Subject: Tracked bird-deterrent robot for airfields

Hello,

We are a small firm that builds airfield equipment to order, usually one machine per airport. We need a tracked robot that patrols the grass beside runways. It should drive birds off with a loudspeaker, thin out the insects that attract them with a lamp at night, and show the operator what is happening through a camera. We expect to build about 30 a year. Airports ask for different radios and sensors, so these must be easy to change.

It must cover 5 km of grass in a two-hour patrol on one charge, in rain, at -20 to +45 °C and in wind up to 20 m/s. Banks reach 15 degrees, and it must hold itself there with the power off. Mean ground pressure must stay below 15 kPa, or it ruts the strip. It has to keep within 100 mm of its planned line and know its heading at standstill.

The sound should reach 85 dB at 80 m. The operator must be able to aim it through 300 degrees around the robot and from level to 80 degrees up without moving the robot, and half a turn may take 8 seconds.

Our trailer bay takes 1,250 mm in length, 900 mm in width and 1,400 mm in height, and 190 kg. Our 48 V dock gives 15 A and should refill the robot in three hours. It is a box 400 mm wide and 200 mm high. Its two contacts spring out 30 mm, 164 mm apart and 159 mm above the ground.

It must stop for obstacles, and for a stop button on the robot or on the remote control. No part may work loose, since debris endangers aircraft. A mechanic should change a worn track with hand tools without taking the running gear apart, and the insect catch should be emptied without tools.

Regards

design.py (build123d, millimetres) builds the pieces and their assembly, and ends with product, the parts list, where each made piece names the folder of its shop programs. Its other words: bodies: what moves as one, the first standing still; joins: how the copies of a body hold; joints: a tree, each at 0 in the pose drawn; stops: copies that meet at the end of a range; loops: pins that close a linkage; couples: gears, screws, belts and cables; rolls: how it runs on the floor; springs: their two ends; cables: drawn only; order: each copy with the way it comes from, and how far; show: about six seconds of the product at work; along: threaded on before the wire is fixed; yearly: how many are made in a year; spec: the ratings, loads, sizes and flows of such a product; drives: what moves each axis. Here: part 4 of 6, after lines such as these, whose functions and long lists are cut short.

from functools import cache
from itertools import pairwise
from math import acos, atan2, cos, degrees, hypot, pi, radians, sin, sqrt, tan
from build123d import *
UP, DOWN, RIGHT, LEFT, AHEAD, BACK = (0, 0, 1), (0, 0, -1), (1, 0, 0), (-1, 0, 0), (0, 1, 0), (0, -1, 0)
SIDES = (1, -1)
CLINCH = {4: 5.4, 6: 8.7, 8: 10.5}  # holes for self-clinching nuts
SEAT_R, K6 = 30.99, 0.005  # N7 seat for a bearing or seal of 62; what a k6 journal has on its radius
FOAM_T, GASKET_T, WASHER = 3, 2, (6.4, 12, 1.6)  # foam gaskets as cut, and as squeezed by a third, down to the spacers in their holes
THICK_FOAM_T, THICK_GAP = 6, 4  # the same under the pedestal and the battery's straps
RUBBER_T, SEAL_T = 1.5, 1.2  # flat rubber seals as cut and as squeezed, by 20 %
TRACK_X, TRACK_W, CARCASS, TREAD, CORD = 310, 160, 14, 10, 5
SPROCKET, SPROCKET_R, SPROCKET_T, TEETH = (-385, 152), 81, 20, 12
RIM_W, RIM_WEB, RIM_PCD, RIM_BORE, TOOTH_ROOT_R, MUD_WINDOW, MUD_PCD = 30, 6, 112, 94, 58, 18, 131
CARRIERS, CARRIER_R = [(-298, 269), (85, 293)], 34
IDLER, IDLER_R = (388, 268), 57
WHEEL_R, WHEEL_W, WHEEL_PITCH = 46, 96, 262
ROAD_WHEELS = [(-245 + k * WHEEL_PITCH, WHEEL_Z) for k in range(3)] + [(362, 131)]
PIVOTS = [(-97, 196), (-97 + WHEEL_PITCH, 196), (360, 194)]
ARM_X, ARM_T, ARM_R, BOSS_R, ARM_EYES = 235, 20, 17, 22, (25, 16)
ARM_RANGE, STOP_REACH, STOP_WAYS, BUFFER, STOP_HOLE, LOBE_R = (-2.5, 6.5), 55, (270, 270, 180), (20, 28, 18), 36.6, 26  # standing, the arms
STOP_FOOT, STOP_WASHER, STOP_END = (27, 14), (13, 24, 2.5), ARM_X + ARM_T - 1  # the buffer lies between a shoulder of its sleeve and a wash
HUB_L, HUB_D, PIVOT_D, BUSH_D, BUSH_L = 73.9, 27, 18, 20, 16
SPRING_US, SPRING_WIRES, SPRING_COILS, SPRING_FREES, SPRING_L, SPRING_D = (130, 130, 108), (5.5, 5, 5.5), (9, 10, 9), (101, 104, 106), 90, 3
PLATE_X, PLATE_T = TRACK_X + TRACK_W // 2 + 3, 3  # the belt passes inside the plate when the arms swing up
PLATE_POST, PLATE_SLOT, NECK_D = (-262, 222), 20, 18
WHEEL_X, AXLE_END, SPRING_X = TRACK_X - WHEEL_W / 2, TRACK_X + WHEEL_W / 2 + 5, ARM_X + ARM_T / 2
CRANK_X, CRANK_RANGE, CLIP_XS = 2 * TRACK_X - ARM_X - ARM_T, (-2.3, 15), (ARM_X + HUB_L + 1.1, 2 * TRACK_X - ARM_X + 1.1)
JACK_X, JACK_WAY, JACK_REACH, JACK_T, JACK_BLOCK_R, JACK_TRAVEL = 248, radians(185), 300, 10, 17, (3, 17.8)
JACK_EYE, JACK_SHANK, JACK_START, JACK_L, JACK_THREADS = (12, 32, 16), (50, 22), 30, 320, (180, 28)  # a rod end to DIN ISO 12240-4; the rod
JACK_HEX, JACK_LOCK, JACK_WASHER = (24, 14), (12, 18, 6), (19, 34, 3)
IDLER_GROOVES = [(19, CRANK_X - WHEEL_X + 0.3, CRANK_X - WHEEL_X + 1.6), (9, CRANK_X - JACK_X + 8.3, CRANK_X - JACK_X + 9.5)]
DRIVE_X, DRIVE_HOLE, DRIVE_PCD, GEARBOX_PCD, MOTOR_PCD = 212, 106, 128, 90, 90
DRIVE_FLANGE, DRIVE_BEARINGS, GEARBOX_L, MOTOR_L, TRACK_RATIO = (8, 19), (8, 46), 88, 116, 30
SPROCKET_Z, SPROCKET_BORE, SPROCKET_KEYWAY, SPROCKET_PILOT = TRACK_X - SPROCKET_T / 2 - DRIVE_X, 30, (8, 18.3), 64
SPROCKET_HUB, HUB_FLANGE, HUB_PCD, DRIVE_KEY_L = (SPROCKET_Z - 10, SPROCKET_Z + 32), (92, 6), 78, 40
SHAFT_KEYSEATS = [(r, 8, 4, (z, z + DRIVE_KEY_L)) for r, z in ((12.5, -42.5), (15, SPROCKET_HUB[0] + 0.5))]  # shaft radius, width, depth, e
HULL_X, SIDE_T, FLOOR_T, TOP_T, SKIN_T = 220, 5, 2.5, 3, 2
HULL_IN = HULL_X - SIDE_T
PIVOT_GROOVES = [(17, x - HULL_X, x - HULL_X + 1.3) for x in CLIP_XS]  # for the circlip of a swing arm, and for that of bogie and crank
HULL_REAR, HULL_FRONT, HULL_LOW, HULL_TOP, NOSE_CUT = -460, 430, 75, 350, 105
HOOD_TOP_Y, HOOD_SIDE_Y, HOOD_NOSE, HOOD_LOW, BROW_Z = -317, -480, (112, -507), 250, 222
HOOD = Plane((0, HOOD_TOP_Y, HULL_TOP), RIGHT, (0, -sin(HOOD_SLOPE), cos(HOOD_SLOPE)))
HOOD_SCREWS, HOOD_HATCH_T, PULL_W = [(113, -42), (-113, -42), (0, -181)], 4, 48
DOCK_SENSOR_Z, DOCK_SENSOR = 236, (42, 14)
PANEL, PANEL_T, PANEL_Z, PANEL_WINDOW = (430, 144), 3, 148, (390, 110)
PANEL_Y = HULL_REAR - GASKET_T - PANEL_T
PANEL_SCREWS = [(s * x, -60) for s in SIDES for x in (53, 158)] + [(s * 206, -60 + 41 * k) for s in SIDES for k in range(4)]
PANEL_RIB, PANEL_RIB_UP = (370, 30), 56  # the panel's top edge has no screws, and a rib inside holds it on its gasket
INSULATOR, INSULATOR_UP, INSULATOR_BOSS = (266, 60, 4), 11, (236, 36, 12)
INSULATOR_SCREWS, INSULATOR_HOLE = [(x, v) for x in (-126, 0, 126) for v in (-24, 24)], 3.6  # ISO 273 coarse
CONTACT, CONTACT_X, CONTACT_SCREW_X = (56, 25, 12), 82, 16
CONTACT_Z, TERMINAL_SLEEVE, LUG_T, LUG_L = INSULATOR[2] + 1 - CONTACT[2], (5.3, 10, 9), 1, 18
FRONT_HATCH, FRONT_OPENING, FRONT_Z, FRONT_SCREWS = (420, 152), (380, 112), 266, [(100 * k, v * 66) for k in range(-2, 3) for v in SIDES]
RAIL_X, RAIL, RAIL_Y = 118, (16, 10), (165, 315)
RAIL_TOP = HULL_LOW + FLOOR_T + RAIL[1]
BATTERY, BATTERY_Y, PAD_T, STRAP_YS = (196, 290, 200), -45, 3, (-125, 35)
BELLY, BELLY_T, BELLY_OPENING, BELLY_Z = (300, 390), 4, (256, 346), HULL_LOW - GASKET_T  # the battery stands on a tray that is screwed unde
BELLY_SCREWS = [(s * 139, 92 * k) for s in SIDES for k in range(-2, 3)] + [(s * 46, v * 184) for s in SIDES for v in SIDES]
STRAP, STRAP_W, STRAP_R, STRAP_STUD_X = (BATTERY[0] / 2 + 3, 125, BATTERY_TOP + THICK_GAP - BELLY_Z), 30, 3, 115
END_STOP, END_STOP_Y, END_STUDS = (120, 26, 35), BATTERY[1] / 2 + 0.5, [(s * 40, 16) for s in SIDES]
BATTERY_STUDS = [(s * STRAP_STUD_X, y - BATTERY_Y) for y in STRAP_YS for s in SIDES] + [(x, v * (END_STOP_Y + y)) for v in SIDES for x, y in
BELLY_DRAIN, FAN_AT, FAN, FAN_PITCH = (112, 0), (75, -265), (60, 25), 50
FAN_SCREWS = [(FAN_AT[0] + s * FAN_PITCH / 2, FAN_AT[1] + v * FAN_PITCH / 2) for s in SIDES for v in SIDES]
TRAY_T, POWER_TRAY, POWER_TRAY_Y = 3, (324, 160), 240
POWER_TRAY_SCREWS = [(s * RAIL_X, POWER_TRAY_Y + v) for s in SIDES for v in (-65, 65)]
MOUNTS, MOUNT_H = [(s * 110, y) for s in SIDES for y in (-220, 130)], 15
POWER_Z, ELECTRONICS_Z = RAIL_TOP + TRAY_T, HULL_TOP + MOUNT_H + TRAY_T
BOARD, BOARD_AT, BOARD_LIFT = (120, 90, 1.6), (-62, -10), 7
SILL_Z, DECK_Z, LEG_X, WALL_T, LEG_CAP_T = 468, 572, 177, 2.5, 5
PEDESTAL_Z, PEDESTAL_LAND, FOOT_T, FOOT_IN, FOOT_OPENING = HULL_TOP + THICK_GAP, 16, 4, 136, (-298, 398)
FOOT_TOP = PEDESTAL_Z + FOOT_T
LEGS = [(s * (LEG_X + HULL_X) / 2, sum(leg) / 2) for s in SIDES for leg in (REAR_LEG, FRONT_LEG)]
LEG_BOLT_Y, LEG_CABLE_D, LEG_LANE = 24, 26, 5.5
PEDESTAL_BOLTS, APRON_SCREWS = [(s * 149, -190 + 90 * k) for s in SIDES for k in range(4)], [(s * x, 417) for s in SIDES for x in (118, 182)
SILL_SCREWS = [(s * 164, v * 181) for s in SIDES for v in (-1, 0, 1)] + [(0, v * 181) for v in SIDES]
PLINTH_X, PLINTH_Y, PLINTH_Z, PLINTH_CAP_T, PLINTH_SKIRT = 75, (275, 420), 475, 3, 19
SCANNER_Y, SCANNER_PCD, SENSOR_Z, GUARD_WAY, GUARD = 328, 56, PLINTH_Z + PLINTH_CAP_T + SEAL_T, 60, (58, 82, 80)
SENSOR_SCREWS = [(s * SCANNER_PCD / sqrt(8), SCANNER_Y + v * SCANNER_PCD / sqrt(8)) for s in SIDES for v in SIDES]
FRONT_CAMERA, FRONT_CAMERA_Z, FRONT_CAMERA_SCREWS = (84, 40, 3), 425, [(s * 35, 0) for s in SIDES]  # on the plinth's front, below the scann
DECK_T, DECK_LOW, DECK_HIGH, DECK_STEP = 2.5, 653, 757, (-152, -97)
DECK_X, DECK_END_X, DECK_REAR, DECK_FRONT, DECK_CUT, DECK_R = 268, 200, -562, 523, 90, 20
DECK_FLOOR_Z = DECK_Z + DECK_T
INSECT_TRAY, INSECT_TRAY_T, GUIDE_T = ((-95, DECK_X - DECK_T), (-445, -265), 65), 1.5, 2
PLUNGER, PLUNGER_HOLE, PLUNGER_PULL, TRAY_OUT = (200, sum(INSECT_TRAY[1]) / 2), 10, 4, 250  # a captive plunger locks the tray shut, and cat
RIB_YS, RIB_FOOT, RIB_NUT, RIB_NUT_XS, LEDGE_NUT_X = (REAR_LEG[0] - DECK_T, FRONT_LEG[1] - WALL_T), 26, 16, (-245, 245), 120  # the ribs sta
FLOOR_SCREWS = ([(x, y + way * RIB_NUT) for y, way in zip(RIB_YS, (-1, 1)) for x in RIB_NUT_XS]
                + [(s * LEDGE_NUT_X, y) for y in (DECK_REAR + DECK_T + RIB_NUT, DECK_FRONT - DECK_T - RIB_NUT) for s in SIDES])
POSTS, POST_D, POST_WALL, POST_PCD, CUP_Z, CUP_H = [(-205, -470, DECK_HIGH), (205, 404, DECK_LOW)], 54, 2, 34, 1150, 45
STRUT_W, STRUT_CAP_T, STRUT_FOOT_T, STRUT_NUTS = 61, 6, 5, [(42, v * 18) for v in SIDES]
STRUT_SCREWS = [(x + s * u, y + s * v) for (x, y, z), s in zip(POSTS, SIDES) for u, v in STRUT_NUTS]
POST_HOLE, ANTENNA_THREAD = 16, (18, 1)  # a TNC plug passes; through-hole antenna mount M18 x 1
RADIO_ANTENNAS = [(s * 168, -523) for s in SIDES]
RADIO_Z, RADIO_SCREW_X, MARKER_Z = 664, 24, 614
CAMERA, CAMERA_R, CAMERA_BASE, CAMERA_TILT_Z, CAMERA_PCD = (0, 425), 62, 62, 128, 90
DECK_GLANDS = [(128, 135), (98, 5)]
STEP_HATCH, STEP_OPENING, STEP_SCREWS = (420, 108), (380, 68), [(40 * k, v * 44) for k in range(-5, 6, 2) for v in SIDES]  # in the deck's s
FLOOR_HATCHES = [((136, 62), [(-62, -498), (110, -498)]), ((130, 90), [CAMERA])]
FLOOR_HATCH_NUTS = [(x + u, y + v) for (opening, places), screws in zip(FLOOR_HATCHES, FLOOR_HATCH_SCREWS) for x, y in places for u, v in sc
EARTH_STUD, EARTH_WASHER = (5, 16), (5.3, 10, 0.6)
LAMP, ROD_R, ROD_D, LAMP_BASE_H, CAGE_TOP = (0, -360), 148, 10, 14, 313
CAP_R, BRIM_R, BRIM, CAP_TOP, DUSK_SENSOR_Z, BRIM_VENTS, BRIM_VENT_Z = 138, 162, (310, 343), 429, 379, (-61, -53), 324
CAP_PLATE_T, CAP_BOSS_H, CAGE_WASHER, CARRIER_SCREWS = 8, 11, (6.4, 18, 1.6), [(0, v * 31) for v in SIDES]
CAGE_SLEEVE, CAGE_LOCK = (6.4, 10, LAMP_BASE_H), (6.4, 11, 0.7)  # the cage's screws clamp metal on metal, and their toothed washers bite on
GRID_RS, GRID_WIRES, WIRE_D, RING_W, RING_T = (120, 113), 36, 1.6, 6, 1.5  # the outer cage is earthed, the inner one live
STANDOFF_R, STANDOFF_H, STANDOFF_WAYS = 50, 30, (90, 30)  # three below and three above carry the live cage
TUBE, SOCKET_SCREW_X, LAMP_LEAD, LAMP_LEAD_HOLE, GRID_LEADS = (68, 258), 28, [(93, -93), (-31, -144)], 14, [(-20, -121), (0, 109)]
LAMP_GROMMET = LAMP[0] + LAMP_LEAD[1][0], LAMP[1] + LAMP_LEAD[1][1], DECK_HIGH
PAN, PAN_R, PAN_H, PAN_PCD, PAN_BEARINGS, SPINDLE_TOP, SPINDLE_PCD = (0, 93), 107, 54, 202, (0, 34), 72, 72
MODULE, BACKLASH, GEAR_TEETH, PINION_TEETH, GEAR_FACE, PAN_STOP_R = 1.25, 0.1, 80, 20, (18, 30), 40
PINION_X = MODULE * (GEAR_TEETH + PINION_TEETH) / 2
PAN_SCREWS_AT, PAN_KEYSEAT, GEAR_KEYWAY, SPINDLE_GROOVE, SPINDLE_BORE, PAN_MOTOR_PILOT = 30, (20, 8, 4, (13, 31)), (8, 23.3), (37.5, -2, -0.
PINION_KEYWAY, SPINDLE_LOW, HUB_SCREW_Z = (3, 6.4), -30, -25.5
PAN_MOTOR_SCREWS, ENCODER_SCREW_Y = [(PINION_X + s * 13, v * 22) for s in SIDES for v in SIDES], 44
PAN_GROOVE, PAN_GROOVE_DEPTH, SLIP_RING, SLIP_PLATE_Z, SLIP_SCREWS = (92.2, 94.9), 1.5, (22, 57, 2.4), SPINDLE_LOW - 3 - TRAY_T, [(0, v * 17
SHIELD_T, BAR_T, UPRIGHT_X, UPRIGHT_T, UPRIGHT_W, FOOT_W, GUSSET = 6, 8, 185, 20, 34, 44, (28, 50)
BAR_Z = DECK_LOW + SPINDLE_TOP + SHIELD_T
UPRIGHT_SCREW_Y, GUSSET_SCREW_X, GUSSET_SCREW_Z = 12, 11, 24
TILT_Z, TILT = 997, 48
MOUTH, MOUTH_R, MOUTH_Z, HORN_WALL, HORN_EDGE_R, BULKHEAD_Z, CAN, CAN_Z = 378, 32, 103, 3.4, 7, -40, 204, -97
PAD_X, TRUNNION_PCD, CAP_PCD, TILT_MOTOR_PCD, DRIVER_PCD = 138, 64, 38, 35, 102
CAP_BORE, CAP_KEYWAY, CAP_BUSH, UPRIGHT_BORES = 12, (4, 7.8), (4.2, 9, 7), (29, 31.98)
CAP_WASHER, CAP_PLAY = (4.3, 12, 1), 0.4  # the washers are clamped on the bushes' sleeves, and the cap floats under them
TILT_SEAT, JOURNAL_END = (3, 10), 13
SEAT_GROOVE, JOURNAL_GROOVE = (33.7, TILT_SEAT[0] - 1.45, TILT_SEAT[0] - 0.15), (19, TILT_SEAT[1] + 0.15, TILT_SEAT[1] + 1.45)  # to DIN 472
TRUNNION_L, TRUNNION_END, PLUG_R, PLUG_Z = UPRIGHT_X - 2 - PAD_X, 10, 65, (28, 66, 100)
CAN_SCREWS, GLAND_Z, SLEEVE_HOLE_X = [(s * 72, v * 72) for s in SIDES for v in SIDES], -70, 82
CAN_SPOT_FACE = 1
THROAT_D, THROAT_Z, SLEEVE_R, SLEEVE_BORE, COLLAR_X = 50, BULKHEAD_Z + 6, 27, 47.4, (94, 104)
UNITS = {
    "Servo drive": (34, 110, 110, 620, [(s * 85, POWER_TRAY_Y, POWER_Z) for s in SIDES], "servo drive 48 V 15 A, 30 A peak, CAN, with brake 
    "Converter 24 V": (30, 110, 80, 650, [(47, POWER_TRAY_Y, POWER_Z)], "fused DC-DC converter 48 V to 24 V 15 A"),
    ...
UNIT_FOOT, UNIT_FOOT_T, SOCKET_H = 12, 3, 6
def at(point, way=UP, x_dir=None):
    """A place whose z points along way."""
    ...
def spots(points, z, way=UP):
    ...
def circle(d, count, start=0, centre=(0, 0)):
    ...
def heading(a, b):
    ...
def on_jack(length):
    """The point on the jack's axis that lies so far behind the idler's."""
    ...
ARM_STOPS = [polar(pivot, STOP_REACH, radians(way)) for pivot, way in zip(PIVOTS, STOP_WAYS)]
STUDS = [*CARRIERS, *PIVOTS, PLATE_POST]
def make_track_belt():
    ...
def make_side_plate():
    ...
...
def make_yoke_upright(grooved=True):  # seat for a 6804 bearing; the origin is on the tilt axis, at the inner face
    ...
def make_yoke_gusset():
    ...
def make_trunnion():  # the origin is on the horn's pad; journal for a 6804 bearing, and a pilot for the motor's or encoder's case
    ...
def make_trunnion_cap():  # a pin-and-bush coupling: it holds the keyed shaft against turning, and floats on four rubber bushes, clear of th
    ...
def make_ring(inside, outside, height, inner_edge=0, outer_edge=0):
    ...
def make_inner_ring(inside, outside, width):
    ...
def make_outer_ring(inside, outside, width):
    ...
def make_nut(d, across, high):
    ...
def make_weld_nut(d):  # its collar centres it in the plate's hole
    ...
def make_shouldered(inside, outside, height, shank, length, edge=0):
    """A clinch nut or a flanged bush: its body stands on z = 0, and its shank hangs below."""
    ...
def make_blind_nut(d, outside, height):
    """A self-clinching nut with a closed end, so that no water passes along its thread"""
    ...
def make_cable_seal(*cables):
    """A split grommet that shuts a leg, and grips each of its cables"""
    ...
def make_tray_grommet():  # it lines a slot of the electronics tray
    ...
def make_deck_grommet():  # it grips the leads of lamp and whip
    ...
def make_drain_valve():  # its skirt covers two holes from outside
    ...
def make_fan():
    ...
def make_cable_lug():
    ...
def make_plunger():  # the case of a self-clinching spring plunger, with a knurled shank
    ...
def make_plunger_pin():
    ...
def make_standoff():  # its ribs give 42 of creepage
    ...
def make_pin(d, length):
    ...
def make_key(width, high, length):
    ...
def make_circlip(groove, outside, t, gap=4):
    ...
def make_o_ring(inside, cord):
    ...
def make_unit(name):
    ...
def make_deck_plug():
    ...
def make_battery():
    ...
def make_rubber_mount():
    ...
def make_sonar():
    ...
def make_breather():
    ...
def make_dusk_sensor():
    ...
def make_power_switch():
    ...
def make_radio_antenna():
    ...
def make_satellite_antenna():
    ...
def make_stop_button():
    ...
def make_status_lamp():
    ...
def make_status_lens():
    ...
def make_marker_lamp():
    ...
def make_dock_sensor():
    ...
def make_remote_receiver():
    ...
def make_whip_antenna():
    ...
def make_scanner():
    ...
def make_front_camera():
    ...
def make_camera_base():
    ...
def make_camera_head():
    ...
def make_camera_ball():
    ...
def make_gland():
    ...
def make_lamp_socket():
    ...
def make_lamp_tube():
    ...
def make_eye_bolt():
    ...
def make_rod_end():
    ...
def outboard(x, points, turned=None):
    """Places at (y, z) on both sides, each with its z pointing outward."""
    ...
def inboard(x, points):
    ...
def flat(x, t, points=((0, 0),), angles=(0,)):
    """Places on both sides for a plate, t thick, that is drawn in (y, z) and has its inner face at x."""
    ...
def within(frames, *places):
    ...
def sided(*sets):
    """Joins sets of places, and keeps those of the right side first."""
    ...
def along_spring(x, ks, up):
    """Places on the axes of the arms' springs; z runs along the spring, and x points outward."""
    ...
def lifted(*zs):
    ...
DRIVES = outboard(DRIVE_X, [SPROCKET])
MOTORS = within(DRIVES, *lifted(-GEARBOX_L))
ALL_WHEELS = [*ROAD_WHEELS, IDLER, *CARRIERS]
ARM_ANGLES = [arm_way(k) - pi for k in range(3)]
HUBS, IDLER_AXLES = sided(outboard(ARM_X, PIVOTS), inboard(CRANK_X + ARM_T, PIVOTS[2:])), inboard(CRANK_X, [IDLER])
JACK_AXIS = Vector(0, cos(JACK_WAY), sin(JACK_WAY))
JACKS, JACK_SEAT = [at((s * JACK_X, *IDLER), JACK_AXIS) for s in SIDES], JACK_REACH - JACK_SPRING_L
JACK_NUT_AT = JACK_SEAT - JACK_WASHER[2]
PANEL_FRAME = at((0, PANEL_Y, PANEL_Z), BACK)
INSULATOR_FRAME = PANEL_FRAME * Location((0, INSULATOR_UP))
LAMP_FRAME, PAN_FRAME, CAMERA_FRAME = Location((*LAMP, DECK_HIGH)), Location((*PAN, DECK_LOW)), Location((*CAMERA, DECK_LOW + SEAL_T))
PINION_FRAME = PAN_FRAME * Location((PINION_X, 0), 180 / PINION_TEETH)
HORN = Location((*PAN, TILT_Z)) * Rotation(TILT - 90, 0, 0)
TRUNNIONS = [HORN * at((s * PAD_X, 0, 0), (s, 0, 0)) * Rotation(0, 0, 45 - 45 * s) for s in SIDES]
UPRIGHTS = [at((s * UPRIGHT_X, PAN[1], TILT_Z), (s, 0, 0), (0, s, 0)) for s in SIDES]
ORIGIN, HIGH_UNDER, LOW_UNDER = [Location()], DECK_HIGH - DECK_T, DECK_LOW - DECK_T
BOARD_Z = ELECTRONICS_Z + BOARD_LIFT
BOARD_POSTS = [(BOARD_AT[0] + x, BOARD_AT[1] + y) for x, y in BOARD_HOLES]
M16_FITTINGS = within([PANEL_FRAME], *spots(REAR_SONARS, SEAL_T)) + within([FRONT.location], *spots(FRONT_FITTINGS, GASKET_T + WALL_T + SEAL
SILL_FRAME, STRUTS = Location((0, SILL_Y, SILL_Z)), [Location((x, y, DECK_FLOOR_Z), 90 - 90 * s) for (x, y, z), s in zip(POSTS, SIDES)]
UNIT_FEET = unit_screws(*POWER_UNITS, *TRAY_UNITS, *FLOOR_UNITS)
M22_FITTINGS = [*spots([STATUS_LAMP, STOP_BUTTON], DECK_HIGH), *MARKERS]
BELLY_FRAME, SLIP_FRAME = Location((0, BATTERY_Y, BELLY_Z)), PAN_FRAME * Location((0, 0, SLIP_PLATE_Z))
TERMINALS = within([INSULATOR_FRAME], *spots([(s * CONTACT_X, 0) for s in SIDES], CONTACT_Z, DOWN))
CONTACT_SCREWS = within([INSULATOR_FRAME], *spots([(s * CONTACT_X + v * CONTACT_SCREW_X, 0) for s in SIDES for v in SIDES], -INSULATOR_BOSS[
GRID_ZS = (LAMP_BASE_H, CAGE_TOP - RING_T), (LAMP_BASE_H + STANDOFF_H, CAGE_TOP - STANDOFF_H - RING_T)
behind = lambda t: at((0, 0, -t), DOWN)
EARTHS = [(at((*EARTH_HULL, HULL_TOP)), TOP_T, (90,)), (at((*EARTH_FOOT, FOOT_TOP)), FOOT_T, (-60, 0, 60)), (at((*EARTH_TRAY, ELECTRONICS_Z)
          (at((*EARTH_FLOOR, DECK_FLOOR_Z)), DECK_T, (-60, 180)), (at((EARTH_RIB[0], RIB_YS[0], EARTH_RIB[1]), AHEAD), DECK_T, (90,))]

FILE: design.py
EARTH_LUGS = [place * Location((0, 0, EARTH_WASHER[2] + k * LUG_T), way + 90) for place, t, ways in EARTHS for k, way in enumerate(ways)]
CAGE_FEET = spots(circle(2 * ROD_R, 4, 0, LAMP), HIGH_UNDER, DOWN)

# Name: standard, diameter, length and the places of its heads. All are stainless.
# Every screw into metal is locked: with thread lock, which also seals those that pass a wall, or with a nylon patch beside ASA. The names say so where the grip is short.
SCREWS = {
    "Road axle screw, thread lock": ("ISO7380", 10, 25, inboard(ARM_X - 4, ROAD_WHEELS)),
    "Road cap screw": ("ISO7380", 10, 50, outboard(PLATE_X + PLATE_T + 1, ROAD_WHEELS)),
    "Stop screw, thread lock": ("ISO4017", 12, 55, outboard(STOP_END + STOP_WASHER[2], ARM_STOPS)),
    "Plate screw, thread lock": ("ISO7380", 10, 25, outboard(PLATE_X + PLATE_T, [*PIVOTS, PLATE_POST])),
    "Plate cap screw": ("ISO7380", 10, 50, outboard(PLATE_X + PLATE_T, CARRIERS)),
    "Idler screw, thread lock": ("ISO7380", 10, 35, outboard(PLATE_X + PLATE_T + 1, [IDLER])),
    "Housing screw": ("ISO4762", 5, 16, within(DRIVES, *spots(circle(DRIVE_PCD, 6, 30), DRIVE_FLANGE[1]))),
    "Gearbox screw": ("ISO4762", 6, 30, within(DRIVES, *spots(circle(GEARBOX_PCD, 4, 45), DRIVE_FLANGE[1] + 1))),
    "Motor screw": ("ISO4762", 5, 16, within(MOTORS, *spots(circle(MOTOR_PCD, 4, 45), -8, DOWN))),
    "Rim screw": ("ISO4762", 6, 14, within(DRIVES, *spots(circle(RIM_PCD, 4, 45), SPROCKET_Z - RIM_WEB, DOWN), *spots(circle(RIM_PCD, 4, 45), SPROCKET_Z + SPROCKET_T + RIM_WEB))),
    "Hub screw, thread lock": ("ISO4762", 6, 20, within(DRIVES, *spots(circle(HUB_PCD, 6), SPROCKET_Z + SPROCKET_T + HUB_FLANGE[1]))),
    "Sprocket screw, thread lock": ("ISO7380", 10, 25, within(DRIVES, *lifted(SPROCKET_HUB[1] + SIDE_T))),
    "Panel screw": ("ISO4762", 5, 12, within([PANEL_FRAME], *spots(PANEL_SCREWS, 0))),
    "Insulator screw": ("ISO7380", 3, 8, within([INSULATOR_FRAME], *spots(INSULATOR_SCREWS, INSULATOR[2]))),
    "Contact screw, thread lock": ("ISO4762", 4, 10, within(CONTACT_SCREWS, *lifted(0.8))),
    "Terminal screw": ("ISO4762", 5, 16, within(TERMINALS, *lifted(TERMINAL_SLEEVE[2] + LUG_T + 1))),
    "Hatch screw, thread lock": ("ISO7380", 6, 12, within([HOOD.location], *spots(HOOD_SCREWS[:2], GASKET_T + HOOD_HATCH_T)) + within([FRONT.location], *spots(FRONT_SCREWS, GASKET_T + WALL_T))),
    "Belly screw, thread lock": ("ISO7380", 6, 16, within([BELLY_PLANE.location], *spots(BELLY_SCREWS, GASKET_T + BELLY_T))),
    "Pull screw, thread lock": ("ISO7380", 6, 16, within([HOOD.location], *spots(HOOD_SCREWS[2:], GASKET_T + HOOD_HATCH_T + SKIN_T))),
    "Rail screw, thread lock": ("ISO4762", 6, 10, spots(POWER_TRAY_SCREWS, POWER_Z)),
    "Fan screw": ("ISO4762", 4, 30, spots(FAN_SCREWS, HULL_TOP + FAN[1])),
    "Mount screw, thread lock": ("ISO4762", 6, 10, spots(MOUNTS, ELECTRONICS_Z)),
    "Unit screw": ("ISO4762", 4, 8, [at((x, y, z + UNIT_FOOT_T)) for x, y, z in UNIT_FEET]),
    "Board screw": ("ISO7380", 3, 8, spots(BOARD_POSTS, BOARD_Z + BOARD[2])),
    "Pedestal bolt, thread lock": ("ISO4762", 8, 20, spots(PEDESTAL_BOLTS, FOOT_TOP)),
    "Apron screw, thread lock": ("ISO7380", 6, 16, spots(APRON_SCREWS, FOOT_TOP)),

    "Sill screw": ("ISO4762", 4, 12, within([SILL_FRAME], *spots(SILL_SCREWS, GASKET_T + WALL_T))),
    "Step screw": ("ISO4762", 4, 12, within([STEP.location], *spots(STEP_SCREWS, GASKET_T + DECK_T))),
    "Sensor screw": ("ISO4762", 4, 12, spots(SENSOR_SCREWS, PLINTH_Z - WALL_T, DOWN)),
    "Front camera screw": ("ISO4762", 4, 12, within([PLINTH_FRONT.location], *spots(FRONT_CAMERA_SCREWS, SEAL_T + FRONT_CAMERA[2]))),
    "Deck bolt, thread lock": ("ISO7380", 8, 16, spots([(x, y + v * LEG_BOLT_Y) for x, y in LEGS for v in SIDES], DECK_FLOOR_Z)),
    "Floor screw, thread lock": ("ISO7380", 6, 12, spots(FLOOR_SCREWS + STRUT_SCREWS, DECK_Z, DOWN)),
    "Floor hatch screw, thread lock": ("ISO7380", 4, 8, spots(FLOOR_HATCH_NUTS, DECK_Z - DECK_T, DOWN)),
    "Post screw, thread lock": ("ISO4762", 6, 20, [p for x, y, z in POSTS for p in spots(circle(POST_PCD, 4, 45, (x, y)), z - DECK_T - STRUT_CAP_T, DOWN)]),
    "Camera screw": ("ISO4762", 5, 12, spots(circle(CAMERA_PCD, 4, 45, CAMERA), LOW_UNDER, DOWN)),
    "Receiver screw": ("ISO4762", 5, 10, [at((s * RADIO_SCREW_X, DECK_REAR + DECK_T, RADIO_Z + 40), AHEAD) for s in SIDES]),
    "Cage screw": ("ISO4762", 6, 30, within(CAGE_FEET, *lifted(CAGE_LOCK[2]))),
    "Cap plate screw": ("ISO4762", 6, 20, within([LAMP_FRAME], *spots(circle(2 * ROD_R, 4), CAGE_TOP + CAP_PLATE_T + CAGE_WASHER[2]))),
    "Ballast screw": ("TAPPING", 3.5, 13, [at((x, y, z + UNIT_FOOT_T)) for x, y, z in unit_screws(*LAMP_UNITS)]),
    "Socket screw": ("TAPPING", 3.5, 13, within([LAMP_FRAME], *spots([(s * SOCKET_SCREW_X, 0) for s in SIDES], CAGE_TOP - 3, DOWN))),
    "Holder screw": ("TAPPING", 4.2, 19, within([LAMP_FRAME], at((0, 0, LAMP_BASE_H - 10), DOWN))),
    "Grid screw, thread lock": ("ISO7380", 4, 8, within([LAMP_FRAME], *spots(STANDOFFS[0], GRID_ZS[1][0] + RING_T), *spots(STANDOFFS[1], GRID_ZS[1][1], DOWN), *spots(STANDOFFS[1], CAGE_TOP + 3))),
    "Spider screw, thread lock": ("ISO7380", 4, 16, within([LAMP_FRAME], *spots(STANDOFFS[0], LAMP_BASE_H - 10, DOWN))),
    "Carrier screw": ("ISO4762", 4, 12, within([LAMP_FRAME], *spots(CARRIER_SCREWS, CAGE_TOP + CAP_BOSS_H + 4))),
    "Pan screw": ("ISO4762", 6, 20, spots(circle(PAN_PCD, 6, PAN_SCREWS_AT, PAN), LOW_UNDER, DOWN)),
    "Pan motor screw": ("ISO4762", 4, 50, within([PAN_FRAME], *spots(PAN_MOTOR_SCREWS, -42, DOWN))),
    "Encoder screw": ("ISO4762", 4, 45, within([SLIP_FRAME], *spots([(0, s * ENCODER_SCREW_Y) for s in SIDES], 0, DOWN))),
    "Slip ring screw, thread lock": ("ISO7380", 3, 6, within([SLIP_FRAME], *spots(SLIP_SCREWS, -SLIP_RING[2], DOWN))),
    "Spindle screw": ("ISO4762", 6, 25, spots(circle(SPINDLE_PCD, 4, 45, PAN), BAR_Z + BAR_T)),
    "Yoke screw": ("ISO7380", 6, 20, spots([(PAN[0] + x, PAN[1] + y) for x, y in YOKE_SCREWS], BAR_Z, DOWN)),
    "Gusset screw": ("ISO7380", 5, 30, within(UPRIGHTS, at((0, BAR_Z + BAR_T - TILT_Z + GUSSET_SCREW_Z, UPRIGHT_T)))),
    "Trunnion screw": ("ISO4762", 5, 50, within(TRUNNIONS, *spots(circle(TRUNNION_PCD, 4, 45), 6))),
    "Tilt unit screw": ("ISO4762", 4, 12, within(TRUNNIONS, *spots(circle(TILT_MOTOR_PCD, 4, 45), TRUNNION_L - 4.5))),
    "Trunnion cap screw": ("ISO7380", 4, 16, within(UPRIGHTS, *spots(circle(CAP_PCD, 4, 45), UPRIGHT_T + CAP_BUSH[2] + CAP_WASHER[2]))),
    "Driver screw": ("ISO4762", 6, 20, within([HORN], *spots(circle(DRIVER_PCD, 4, 45), THROAT_Z + WASHER[2]))),
    "Can screw": ("TAPPING", 4.2, 70, within([HORN], *spots(CAN_SCREWS, CAN_Z + CAN_SPOT_FACE, DOWN))),
    "Plug screw": ("TAPPING", 4.2, 16, within([HORN], *lifted(PLUG_Z[2] - 2))),
}

# Name: the function that gives the piece, its sizes, and its places.
PIECES = {
    "Hull floor": (make_hull_floor, (), ORIGIN),
    "Hull side": (make_hull_side, (), flat(HULL_IN, SIDE_T)),
    "Hull top": (make_hull_top, (), lifted(HULL_TOP - TOP_T)),
    "Rear frame": (make_rear_frame, (), [at((0, HULL_REAR + SIDE_T, PANEL_Z), BACK)]),
    "Floor rail": (make_floor_rail, (), spots([(s * RAIL_X, 0) for s in SIDES], HULL_LOW + FLOOR_T)),
    "Jack block": (make_jack_block, (), [at((s * HULL_X, *on_jack(JACK_REACH)), JACK_AXIS, JACK_AXIS.cross(Vector(-s, 0, 0))) for s in SIDES]),
    "Spring seat": (make_spring_seat, (), within(along_spring(HULL_X, range(3), ARM_R + SPRING_L), Rotation(90, 0, 0))),
    "Axle nut": (make_weld_nut, (12,), inboard(HULL_IN, STUDS + ARM_STOPS)),
    "Pivot doubler": (make_pivot_doubler, (), inboard(HULL_IN, PIVOTS[2:])),
    "Hood": (make_hood, (), ORIGIN),
    "Hood lip": (make_hood_lip, (), ORIGIN),
    "Brow": (make_brow, (), lifted(BROW_Z)),
    "Brow gusset": (make_brow_gusset, (), flat(HULL_IN + 1, SIDE_T - 1)),
    "Weld nut": (make_weld_nut, (8,), spots(PEDESTAL_BOLTS, HULL_TOP - TOP_T, DOWN)),
    "Mount nut": (make_shouldered, (6, 11, 4, CLINCH[6], 0.9), spots(MOUNTS, HULL_TOP - TOP_T, DOWN)),
    "Hatch nut": (make_blind_nut, (6, 11, 12), within([HOOD.location], *spots(HOOD_SCREWS, -SKIN_T, DOWN)) + within([FRONT.location], *spots(FRONT_SCREWS, -FLOOR_T, DOWN))
                  + within([BELLY_PLANE.location], *spots(BELLY_SCREWS, -FLOOR_T, DOWN)) + spots(APRON_SCREWS, HULL_TOP - TOP_T, DOWN)),
    "Fan nut": (make_shouldered, (4, 7.9, 2, CLINCH[4], 0.9), spots(FAN_SCREWS, HULL_TOP - TOP_T, DOWN)),
    "Fan": (make_fan, (), spots([FAN_AT], HULL_TOP)),
    "Gasket stop": (make_ring, (*WASHER[:2], GASKET_T), within([HOOD.location], *spots(HOOD_SCREWS, 0)) + within([FRONT.location], *spots(FRONT_SCREWS, 0))
                    + within([PANEL_FRAME], *spots(PANEL_SCREWS, -PANEL_T - GASKET_T)) + within([SILL_FRAME], *spots(SILL_SCREWS, 0)) + within([BELLY_PLANE.location], *spots(BELLY_SCREWS, 0))
                    + within([STEP.location], *spots(STEP_SCREWS, 0))),
    "Front gasket": (make_front_gasket, (), [FRONT.location]),
    "Front hatch": (make_front_hatch, (), [FRONT.offset(GASKET_T).location]),
    "Hood gasket": (make_hood_gasket, (), [HOOD.location]),
    "Hood hatch": (make_hood_hatch, (), [HOOD.offset(GASKET_T).location]),
    "Hatch pull": (make_hatch_pull, (), within([HOOD.location], *spots(HOOD_SCREWS[2:], GASKET_T + HOOD_HATCH_T))),
    "Dock sensor": (make_dock_sensor, (), [at((0, HOOD_NOSE[1], DOCK_SENSOR_Z), BACK)]),
    "Panel gasket": (make_panel_gasket, (), within([PANEL_FRAME], *lifted(-PANEL_T - GASKET_T))),
    "End panel": (make_end_panel, (), within([PANEL_FRAME], *lifted(-PANEL_T))),
    "Panel rib": (make_panel_rib, (), [Location((0, PANEL_Y + PANEL_T, PANEL_Z + PANEL_RIB_UP))]),
    "Contact insulator": (make_contact_insulator, (), [INSULATOR_FRAME]),
    "Charging contact": (make_charging_contact, (), within([INSULATOR_FRAME], *spots([(s * CONTACT_X, 0) for s in SIDES], CONTACT_Z))),
    "Contact washer": (make_ring, (4.3, 9, 0.8), CONTACT_SCREWS),
    "Terminal sleeve": (make_ring, TERMINAL_SLEEVE, TERMINALS),
    "Cable lug": (make_cable_lug, (), within(TERMINALS, *lifted(TERMINAL_SLEEVE[2]))),
    "Terminal washer": (make_ring, (5.3, 11, 1), within(TERMINALS, *lifted(TERMINAL_SLEEVE[2] + LUG_T))),
    "Ultrasonic sensor": (make_sonar, (), M16_FITTINGS[:4]),
    "Breather": (make_breather, (), M16_FITTINGS[4:5]),
    "Power switch": (make_power_switch, (), M16_FITTINGS[5:]),
    "Sensor seal": (make_ring, (16, 22, RUBBER_T), within(M16_FITTINGS, *lifted(-SEAL_T))),
    "Sensor nut": (make_nut, (16, 24, 8), within(M16_FITTINGS[:2], behind(SEAL_T + PANEL_T)) + within(M16_FITTINGS[2:], behind(SEAL_T + WALL_T))),

    "Track belt": (make_track_belt, (), [at((s * TRACK_X, 0, 0), RIGHT) for s in SIDES]),
    "Side plate": (make_side_plate, (), flat(PLATE_X, PLATE_T)),
    "Road wheel": (make_road_wheel, (), outboard(WHEEL_X, ROAD_WHEELS)),
    "Idler": (make_idler, (), outboard(WHEEL_X, [IDLER])),
    "Carrier roller": (make_carrier_roller, (), outboard(WHEEL_X, CARRIERS)),
    "Wheel bearing inner": (make_inner_ring, (20, 42, 12), within(outboard(WHEEL_X, ALL_WHEELS), *lifted(0, WHEEL_W - 12))),
    "Wheel bearing outer": (make_outer_ring, (20, 42, 12), within(outboard(WHEEL_X, ALL_WHEELS), *lifted(0, WHEEL_W - 12))),
    "Road axle": (make_road_axle, (), outboard(ARM_X + ARM_T, ROAD_WHEELS)),
    "Road axle washer": (make_ring, (10.5, 28, 4), inboard(ARM_X, ROAD_WHEELS)),
    "Road axle cap": (make_road_axle_cap, (), outboard(AXLE_END, ROAD_WHEELS)),
    "Fixed axle": (make_fixed_axle, (), outboard(HULL_X, CARRIERS)),
    "Axle cap": (make_axle_cap, (), outboard(AXLE_END, CARRIERS)),
    "Pivot axle": (make_pivot_axle, (), outboard(HULL_X, PIVOTS)),
    "Pivot circlip": (make_circlip, (PIVOT_GROOVES[0][0], 21.2, 1.2), sided(outboard(CLIP_XS[0] + 0.05, PIVOTS[:2]), outboard(CLIP_XS[1] + 0.05, PIVOTS[2:]))),
    "Plate spacer": (make_plate_spacer, (), outboard(HULL_X, [PLATE_POST])),
    "Swing arm": (make_swing_arm, (), flat(ARM_X, ARM_T, PIVOTS[:2], ARM_ANGLES)),
    "Bogie arm": (make_bogie_arm, (), flat(ARM_X, ARM_T, PIVOTS[2:], ARM_ANGLES[2:])),
    "Arm hub": (make_arm_hub, (), HUBS),
    "Arm bush": (make_shouldered, (PIVOT_D, 26, 1, BUSH_D, BUSH_L, 0.3), within(HUBS, behind(0), *lifted(HUB_L))),
    "Stop sleeve": (make_stop_sleeve, (), outboard(HULL_X, ARM_STOPS)),
    "Stop buffer": (make_ring, (BUFFER[0] - 0.5, *BUFFER[1:]), outboard(ARM_X + 1, ARM_STOPS)),
    "Stop washer": (make_ring, STOP_WASHER, outboard(STOP_END, ARM_STOPS)),
    "Rear spring": (make_rear_spring, (), along_spring(SPRING_X, (0,), ARM_R)),
    "Suspension spring": (make_suspension_spring, (), along_spring(SPRING_X, (1,), ARM_R)),
    "Bogie spring": (make_bogie_spring, (), along_spring(SPRING_X, (2,), ARM_R)),
    "Idler crank": (make_idler_crank, (), flat(CRANK_X, ARM_T, PIVOTS[2:], [heading(PIVOTS[2], IDLER)])),
    "Idler axle": (make_idler_axle, (), IDLER_AXLES),
    "Idler neck": (make_idler_neck, (), outboard(CRANK_X + ARM_T, [IDLER])),
    "Idler circlip": (make_circlip, (IDLER_GROOVES[0][0], 23.4, 1.2), within(IDLER_AXLES, *lifted(IDLER_GROOVES[0][1] + 0.05))),
    "Jack circlip": (make_circlip, (IDLER_GROOVES[1][0], 18.5, 1.1, 7.6), [at((s * (CRANK_X - IDLER_GROOVES[1][1] - 0.05), *IDLER), (-s, 0, 0), DOWN) for s in SIDES]),
    "Jack eye": (make_rod_end, (), JACKS),
    "Jack screw": (make_jack_screw, (), within(JACKS, *lifted(JACK_START))),
    "Jack lock nut": (make_nut, JACK_LOCK, within(JACKS, *lifted(JACK_NUT_AT - JACK_HEX[1] - JACK_LOCK[2], JACK_SHANK[0]))),
    "Jack nut": (make_jack_nut, (), within(JACKS, *lifted(JACK_NUT_AT))),
    "Jack washer": (make_ring, JACK_WASHER, within(JACKS, *lifted(JACK_NUT_AT))),
    "Jack spring": (make_jack_spring, (), within(JACKS, *lifted(JACK_SEAT))),
    "Jack end nut": (make_nut, (12, 18, 14.4), within(JACKS, *lifted(JACK_REACH + JACK_T + JACK_TRAVEL[1]))),

    "Drive housing": (make_drive_housing, (), DRIVES),
    "Housing seal": (make_o_ring, (109, 2.5), within(DRIVES, *lifted(DRIVE_FLANGE[0] + 0.95))),
    "Sealing washer": (make_ring, (6.7, 11, 1), within(DRIVES, *spots(circle(GEARBOX_PCD, 4, 45), DRIVE_FLANGE[1]))),
    "Drive bearing inner": (make_inner_ring, (30, 62, 16), within(DRIVES, *lifted(*DRIVE_BEARINGS))),
    "Drive bearing outer": (make_outer_ring, (30, 62, 16), within(DRIVES, *lifted(*DRIVE_BEARINGS))),
    "Shaft seal": (make_ring, (40, 62, 7), within(DRIVES, *lifted(DRIVE_BEARINGS[1] + 18))),
    "Sprocket shaft": (make_sprocket_shaft, (), DRIVES),
    "Shaft circlip": (make_circlip, (28.6, 36, 1.5), within(DRIVES, *lifted(DRIVE_BEARINGS[0] - 1.7))),
    "Drive key": (make_key, (8, 7, DRIVE_KEY_L), within(DRIVES, *(Location((r - depth, 0, sum(zs) / 2)) for r, width, depth, zs in SHAFT_KEYSEATS))),
    "Sprocket hub": (make_sprocket_hub, (), DRIVES),
    "Sprocket": (make_sprocket, (), within(DRIVES, *lifted(SPROCKET_Z))),
    "Sprocket rim": (make_sprocket_rim, (), within(DRIVES, behind(-SPROCKET_Z), *lifted(SPROCKET_Z + SPROCKET_T))),
    "End washer": (make_end_washer, (), within(DRIVES, *lifted(SPROCKET_HUB[1]))),
    "Gearbox case": (make_gearbox_case, (), DRIVES),
    "Gearbox output": (make_gearbox_output, (), DRIVES),
    "Gearbox input": (make_gearbox_input, (), DRIVES),
    "Track motor": (make_track_motor, (), MOTORS),
    "Track motor rotor": (make_track_motor_rotor, (), MOTORS),

    "Belly gasket": (make_belly_gasket, (), [BELLY_PLANE.location]),
    "Belly tray": (make_belly_tray, (), within([BELLY_FRAME], *lifted(-BELLY_T))),
    "Drain valve": (make_drain_valve, (), within([BELLY_FRAME], *spots([BELLY_DRAIN], -BELLY_T))),
    "Battery stud": (make_pin, (6, 16), within([BELLY_FRAME], *spots(BATTERY_STUDS, -BELLY_T))),
    "Battery nut": (make_nut, (6, 10, 7), within([BELLY_FRAME], *spots(BATTERY_STUDS[:4], SKIN_T), *spots(BATTERY_STUDS[4:], TRAY_T))),
    "Battery pad": (make_battery_pad, (), [BELLY_FRAME]),
    "Battery": (make_battery, (), within([BELLY_FRAME], *lifted(PAD_T))),
    "Battery stop": (make_battery_stop, (), within([BELLY_FRAME], *(Location((0, v * END_STOP_Y), 90 - 90 * v) for v in SIDES))),
    "Battery strap": (make_battery_strap, (), spots([(0, y) for y in STRAP_YS], BELLY_Z)),
    "Strap pad": (make_strap_pad, (), spots([(0, y) for y in STRAP_YS], BELLY_Z + STRAP[2], DOWN)),
    "Power tray": (make_power_tray, (), lifted(RAIL_TOP)),
    "Rubber mount": (make_rubber_mount, (), spots(MOUNTS, HULL_TOP)),
    "Electronics tray": (make_electronics_tray, (), lifted(HULL_TOP + MOUNT_H)),
    "Tray grommet": (make_tray_grommet, (), spots(TRAY_SLOTS, ELECTRONICS_Z)),
    "Unit nut": (make_shouldered, (4, 7.9, 2, CLINCH[4], 0.9), [at((x, y, z - (DECK_T if z == DECK_FLOOR_Z else TRAY_T)), DOWN) for x, y, z in UNIT_FEET]),
    "Board standoff": (make_ring, (3, 4.2, TRAY_T + BOARD_LIFT), spots(BOARD_POSTS, HULL_TOP + MOUNT_H)),
    "Control board": (make_control_board, (), spots([BOARD_AT], BOARD_Z)),
    **{name: (make_unit, (name,), [Location(p) for p in unit[4]]) for name, unit in UNITS.items()},
    "Earth stud": (make_pin, EARTH_STUD, [place * Location((0, 0, -t)) for place, t, ways in EARTHS]),
    "Earth washer": (make_ring, EARTH_WASHER, [place for place, t, ways in EARTHS]),
    "Earth lug": (make_cable_lug, (), EARTH_LUGS),
    "Earth nut": (make_nut, (5, 8, 6.2), [place * Location((0, 0, EARTH_WASHER[2] + len(ways) * LUG_T)) for place, t, ways in EARTHS]),

    "Pedestal gasket": (make_pedestal_gasket, (), lifted(HULL_TOP)),
    "Pedestal stop": (make_ring, (8.4, 16, THICK_GAP), spots(PEDESTAL_BOLTS, HULL_TOP)),
    "Apron stop": (make_ring, (*WASHER[:2], THICK_GAP), spots(APRON_SCREWS, HULL_TOP)),
    "Pedestal skin": (make_pedestal_skin, (), ORIGIN),
    "Pedestal side": (make_pedestal_side, (), flat(HULL_X - WALL_T, WALL_T)),
    "Pedestal foot": (make_pedestal_foot, (), lifted(PEDESTAL_Z)),
    "Right rear leg": (make_right_rear_leg, (), ORIGIN),
    "Left rear leg": (make_left_rear_leg, (), ORIGIN),
    "Front leg": (make_front_leg, (), [Location((x, y, SILL_Z), 0 if x > 0 else 180) for x, y in LEGS[1::2]]),
    "Leg cap": (make_leg_cap, (), spots(LEGS, DECK_Z - LEG_CAP_T)),
    "Leg nut": (make_shouldered, (8, 12.7, 5.5, CLINCH[8] + 0.08, 2.2), spots([(x, y + v * LEG_BOLT_Y) for x, y in LEGS for v in SIDES], DECK_Z - LEG_CAP_T, DOWN)),
    "Sill nut": (make_blind_nut, (4, 8, 10), within([SILL_FRAME], *spots(SILL_SCREWS, -WALL_T, DOWN)) + within([PLINTH_FRONT.location], *spots(FRONT_CAMERA_SCREWS, -WALL_T, DOWN))),
    "Scanner plinth": (make_scanner_plinth, (), ORIGIN),
    "Plinth cheek": (make_plinth_cheek, (), flat(PLINTH_X - WALL_T, WALL_T)),
    "Plinth cap": (make_plinth_cap, (), ORIGIN),
    "Plinth seal": (make_plinth_seal, (), spots([(0, SCANNER_Y)], SENSOR_Z - SEAL_T)),
    "Laser scanner": (make_scanner, (), spots([(0, SCANNER_Y)], SENSOR_Z)),
    "Camera seal": (make_camera_seal, (), [PLINTH_FRONT.location]),
    "Front camera": (make_front_camera, (), [PLINTH_FRONT.offset(SEAL_T).location]),
    "Sill gasket": (make_sill_gasket, (), [SILL_FRAME]),

    "Sill hatch": (make_sill_hatch, (), within([SILL_FRAME], *lifted(GASKET_T))),

    "Deck floor": (make_deck_floor, (), lifted(DECK_Z)),
    "Floor hatch nut": (make_shouldered, (4, 7.9, 2, CLINCH[4], 0.9), spots(FLOOR_HATCH_NUTS, DECK_FLOOR_Z)),
    "Rear floor hatch": (make_rear_floor_hatch, (), spots(FLOOR_HATCHES[0][1], DECK_Z - DECK_T)),
    "Front floor hatch": (make_front_floor_hatch, (), spots(FLOOR_HATCHES[1][1], DECK_Z - DECK_T)),
    "Three-cable seal": (make_cable_seal, (4, 4, 5), [Location((*LEGS[1], DECK_FLOOR_Z), 90)]),
    "Four-cable seal": (make_cable_seal, (4, 5, 4, 5), [Location((*LEGS[0], DECK_FLOOR_Z), 90), *spots(LEGS[2:], DECK_FLOOR_Z)]),
    "Deck plug": (make_deck_plug, (), [Location((x, y, z + UNITS["Deck socket"][2])) for x, y, z in UNITS["Deck socket"][4]]),
    "Post grommet": (make_shouldered, (3.8, 21, 2, POST_HOLE, 24, 0.3), [at((x, y, z - DECK_T - STRUT_CAP_T), DOWN) for x, y, z in POSTS]),
    "Deck grommet": (make_deck_grommet, (), [at((*LAMP_GROMMET[:2], HIGH_UNDER), DOWN)]),
    "Deck gland": (make_gland, (), spots(DECK_GLANDS, DECK_LOW)),
    "Deck gland nut": (make_nut, (16, 22, 4), spots(DECK_GLANDS, LOW_UNDER, DOWN)),
    "Deck top": (make_deck_top, (), ORIGIN),
    "Step nut": (make_blind_nut, (4, 8, 10), within([STEP.location], *spots(STEP_SCREWS, -DECK_T, DOWN))),
    "Step gasket": (make_step_gasket, (), [STEP.location]),
    "Step hatch": (make_step_hatch, (), [STEP.offset(GASKET_T).location]),
    "Right deck wall": (make_right_deck_wall, (), ORIGIN),
    "Left deck wall": (make_left_deck_wall, (), ORIGIN),
    "Rear rib": (make_rear_rib, (), [Location((0, RIB_YS[0], DECK_FLOOR_Z), 180)]),
    "Front rib": (make_front_rib, (), [Location((0, RIB_YS[1], DECK_FLOOR_Z))]),
    "Deck ledge": (make_deck_ledge, (), [Location((0, DECK_REAR + DECK_T, DECK_FLOOR_Z)), Location((0, DECK_FRONT - DECK_T, DECK_FLOOR_Z), 180)]),
    "Deck nut": (make_shouldered, (6, 11, 4, CLINCH[6], 0.9), spots(FLOOR_SCREWS, DECK_FLOOR_Z + DECK_T)),
    "Tray guide": (make_tray_guide, (), [Location((sum(INSECT_TRAY[0]) / 2, y, DECK_FLOOR_Z), angle) for y, angle in zip(INSECT_TRAY[1], (180, 0))]),
    "Tray plunger": (make_plunger, (), spots([PLUNGER], DECK_Z)),
    "Plunger pin": (make_plunger_pin, (), spots([PLUNGER], DECK_Z)),
    "Insect tray": (make_insect_tray, (), lifted(DECK_FLOOR_Z)),
    "Tray door": (make_tray_door, (), ORIGIN),
    "Strut foot": (make_strut_foot, (), STRUTS),
    "Strut nut": (make_shouldered, (6, 11, 4, CLINCH[6], 0.9), spots(STRUT_SCREWS, DECK_FLOOR_Z + STRUT_FOOT_T)),
    "Rear strut": (make_rear_strut, (), within(STRUTS[:1], *lifted(STRUT_FOOT_T))),
    "Front strut": (make_front_strut, (), within(STRUTS[1:], *lifted(STRUT_FOOT_T))),
    "Strut cap": (make_strut_cap, (), [Location((x, y, z - DECK_T - STRUT_CAP_T)) for x, y, z in POSTS]),
    "Post foot": (make_post_foot, (), [Location(p) for p in POSTS]),
    "Rear post": (make_rear_post, (), within([Location(POSTS[0])], *lifted(4))),
    "Front post": (make_front_post, (), within([Location(POSTS[1])], *lifted(4))),
    "Antenna cup": (make_antenna_cup, (), spots([p[:2] for p in POSTS], CUP_Z)),
    "Satellite antenna": (make_satellite_antenna, (), spots([p[:2] for p in POSTS], CUP_Z + CUP_H)),
    "Radio antenna": (make_radio_antenna, (), spots(RADIO_ANTENNAS, DECK_HIGH)),
    "Antenna nut": (make_nut, (16, 24, 8), spots(RADIO_ANTENNAS, HIGH_UNDER, DOWN)),
    "Remote receiver": (make_remote_receiver, (), [Location((0, DECK_REAR, RADIO_Z))]),
    "Whip antenna": (make_whip_antenna, (), [Location((0, DECK_REAR - 13, RADIO_Z + 102))]),
    "Status lamp": (make_status_lamp, (), M22_FITTINGS[:1]),
    "Status lens": (make_status_lens, (), within(M22_FITTINGS[:1], *lifted(15))),
    "Emergency stop button": (make_stop_button, (), M22_FITTINGS[1:2]),
    "Marker lamp": (make_marker_lamp, (), MARKERS),
    "Panel nut": (make_nut, (22, 27, 5), within(M22_FITTINGS, behind(DECK_T))),
    "Dome seal": (make_dome_seal, (), spots([CAMERA], DECK_LOW)),
    "Camera base": (make_camera_base, (), [CAMERA_FRAME]),
    "Camera head": (make_camera_head, (), [CAMERA_FRAME]),
    "Camera ball": (make_camera_ball, (), within([CAMERA_FRAME], *lifted(CAMERA_TILT_Z))),
    "Camera lens": (make_pin, (42, 9), within([CAMERA_FRAME], at((0, CAMERA_R - 14.5, CAMERA_TILT_Z), AHEAD))),

    "Lamp base": (make_lamp_base, (), [LAMP_FRAME]),
    "Cage sleeve": (make_ring, CAGE_SLEEVE, within([LAMP_FRAME], *spots(circle(2 * ROD_R, 4), 0))),
    "Cage lock washer": (make_ring, CAGE_LOCK, CAGE_FEET),
    "Cage rod": (make_cage_rod, (), within([LAMP_FRAME], *spots(circle(2 * ROD_R, 4), LAMP_BASE_H + RING_T))),
    "Cage washer": (make_ring, CAGE_WASHER, within([LAMP_FRAME], *spots(circle(2 * ROD_R, 4), CAGE_TOP + CAP_PLATE_T))),
    "Grid wire": (make_grid_wire, (), within([LAMP_FRAME], *spots(grid_wires()[0], GRID_ZS[0][0]))),
    "Live wire": (make_live_wire, (), within([LAMP_FRAME], *spots(grid_wires()[1], GRID_ZS[1][0]))),
    "Outer grid ring": (make_outer_grid_ring, (), within([LAMP_FRAME], *lifted(*GRID_ZS[0]))),
    "Inner grid ring": (make_inner_grid_ring, (), within([LAMP_FRAME], *(Location((0, 0, z), way - STANDOFF_WAYS[0]) for z, way in zip(GRID_ZS[1], STANDOFF_WAYS)))),
    "Finger guard": (make_finger_guard, (), within([LAMP_FRAME], *lifted(LAMP_BASE_H + RING_T))),
    "Grid insulator": (make_standoff, (), within([LAMP_FRAME], *spots(STANDOFFS[0], LAMP_BASE_H), *spots(STANDOFFS[1], CAGE_TOP - STANDOFF_H))),
    "Tube carrier": (make_tube_carrier, (), within([LAMP_FRAME], *lifted(CAGE_TOP))),
    "Carrier insert": (make_ring, (4, 5.08, 8), within([LAMP_FRAME], *spots(CARRIER_SCREWS, CAGE_TOP + CAP_BOSS_H - 8))),
    "Dusk sensor": (make_dusk_sensor, (), within([LAMP_FRAME], at((0, -CAP_R, DUSK_SENSOR_Z), BACK))),
    "Cap plate": (make_cap_plate, (), within([LAMP_FRAME], *lifted(CAGE_TOP))),
    "Cap insert": (make_ring, (6, 7.08, 10), within([LAMP_FRAME], *lifted(CAP_TOP - 13))),
    "Lamp cap": (make_lamp_cap, (), [LAMP_FRAME]),
    "Eye bolt": (make_eye_bolt, (), within([LAMP_FRAME], *lifted(CAP_TOP))),
    "Lamp socket": (make_lamp_socket, (), within([LAMP_FRAME], *lifted(CAGE_TOP))),
    "Lamp tube": (make_lamp_tube, (), within([LAMP_FRAME], *lifted(TUBE[0]))),
    "Tube holder": (make_tube_holder, (), within([LAMP_FRAME], *lifted(LAMP_BASE_H))),

    "Pan base": (make_pan_base, (), [PAN_FRAME]),
    "Pan base seal": (make_o_ring, (185, 2), within([PAN_FRAME], *lifted(PAN_GROOVE_DEPTH / 2))),
    "Pan housing": (make_pan_housing, (), [PAN_FRAME]),
    "Pan spindle": (make_pan_spindle, (), [PAN_FRAME]),
    "Pan bearing inner": (make_inner_ring, (40, 62, 12), within([PAN_FRAME], *lifted(*PAN_BEARINGS))),
    "Pan bearing outer": (make_outer_ring, (40, 62, 12), within([PAN_FRAME], *lifted(*PAN_BEARINGS))),
    "Pan seal": (make_ring, (45, 62, 7), within([PAN_FRAME], *lifted(PAN_H - 7))),
    "Spindle circlip": (make_circlip, (37.5, 46, 1.75), within([PAN_FRAME], *lifted(-1.95))),
    "Pan gear": (make_pan_gear, (), [PAN_FRAME]),
    "Hub key": (make_key, (8, 7, 18), within([PAN_FRAME], Location((16, 0, sum(PAN_KEYSEAT[3]) / 2)))),
    "Pan stop pin": (make_pin, (6, 14), within([PAN_FRAME], Location((-PAN_STOP_R, 0, 3.5)), Location((PAN_STOP_R, 0, 14.5)))),
    "Pan pinion": (make_pan_pinion, (), [PINION_FRAME]),
    "Set screw, thread lock": (make_pin, (4, 6), [PINION_FRAME * at((-10.99, 0, 12), RIGHT), PAN_FRAME * at((-26 - K6, 0, HUB_SCREW_Z), RIGHT)]),
    "Pan motor": (make_pan_motor, (), within([PAN_FRAME], Location((PINION_X, 0)))),
    "Pan motor shaft": (make_pan_motor_shaft, (), [PINION_FRAME]),
    "Pan encoder": (make_pan_encoder, (), [PAN_FRAME]),
    "Pan encoder hub": (make_pan_encoder_hub, (), [PAN_FRAME]),
    "Slip ring spacer": (make_ring, (4.3, 8, 25), within([SLIP_FRAME], *spots([(0, s * ENCODER_SCREW_Y) for s in SIDES], TRAY_T))),
    "Slip ring plate": (make_slip_ring_plate, (), [SLIP_FRAME]),
    "Slip ring": (make_slip_ring, (), [SLIP_FRAME]),
    "Slip ring rotor": (make_slip_ring_rotor, (), [SLIP_FRAME]),
    "Slip ring bush": (make_ring, (7.7, SPINDLE_BORE + 0.5, 8, 0.8, 0.8), within([SLIP_FRAME], *lifted(SLIP_RING[1] + 2))),
    "Rain shield": (make_rain_shield, (), within([PAN_FRAME], *lifted(SPINDLE_TOP))),
    "Yoke bar": (make_yoke_bar, (), spots([PAN], BAR_Z)),
    "Spindle grommet": (make_shouldered, (8.8, 32, 3, SPINDLE_BORE, BAR_T + SHIELD_T, 0.8), spots([PAN], BAR_Z + BAR_T)),
    "Yoke upright": (make_yoke_upright, (), UPRIGHTS),
    "Yoke gusset": (make_yoke_gusset, (), [Location((s * UPRIGHT_X, PAN[1], BAR_Z + BAR_T), 90 - 90 * s) for s in SIDES]),
    "Tilt bearing inner": (make_inner_ring, (20, 32, 7), within(UPRIGHTS, *lifted(TILT_SEAT[0]))),
    "Tilt bearing outer": (make_outer_ring, (20, 32, 7), within(UPRIGHTS, *lifted(TILT_SEAT[0]))),
    "Upright circlip": (make_circlip, (26.5, SEAT_GROOVE[0], 1.2, 8), within(UPRIGHTS, *lifted(SEAT_GROOVE[1] + 0.05))),
    "Trunnion circlip": (make_circlip, (JOURNAL_GROOVE[0], 23.4, 1.2), within(UPRIGHTS, *lifted(JOURNAL_GROOVE[1] + 0.05))),
    "Trunnion cap": (make_trunnion_cap, (), within(UPRIGHTS, *lifted(UPRIGHT_T))),
    "Trunnion": (make_trunnion, (), TRUNNIONS),
    "Cap bush": (make_ring, CAP_BUSH, within(UPRIGHTS, *spots(circle(CAP_PCD, 4, 45), UPRIGHT_T))),
    "Cap washer": (make_ring, CAP_WASHER, within(UPRIGHTS, *spots(circle(CAP_PCD, 4, 45), UPRIGHT_T + CAP_BUSH[2]))),
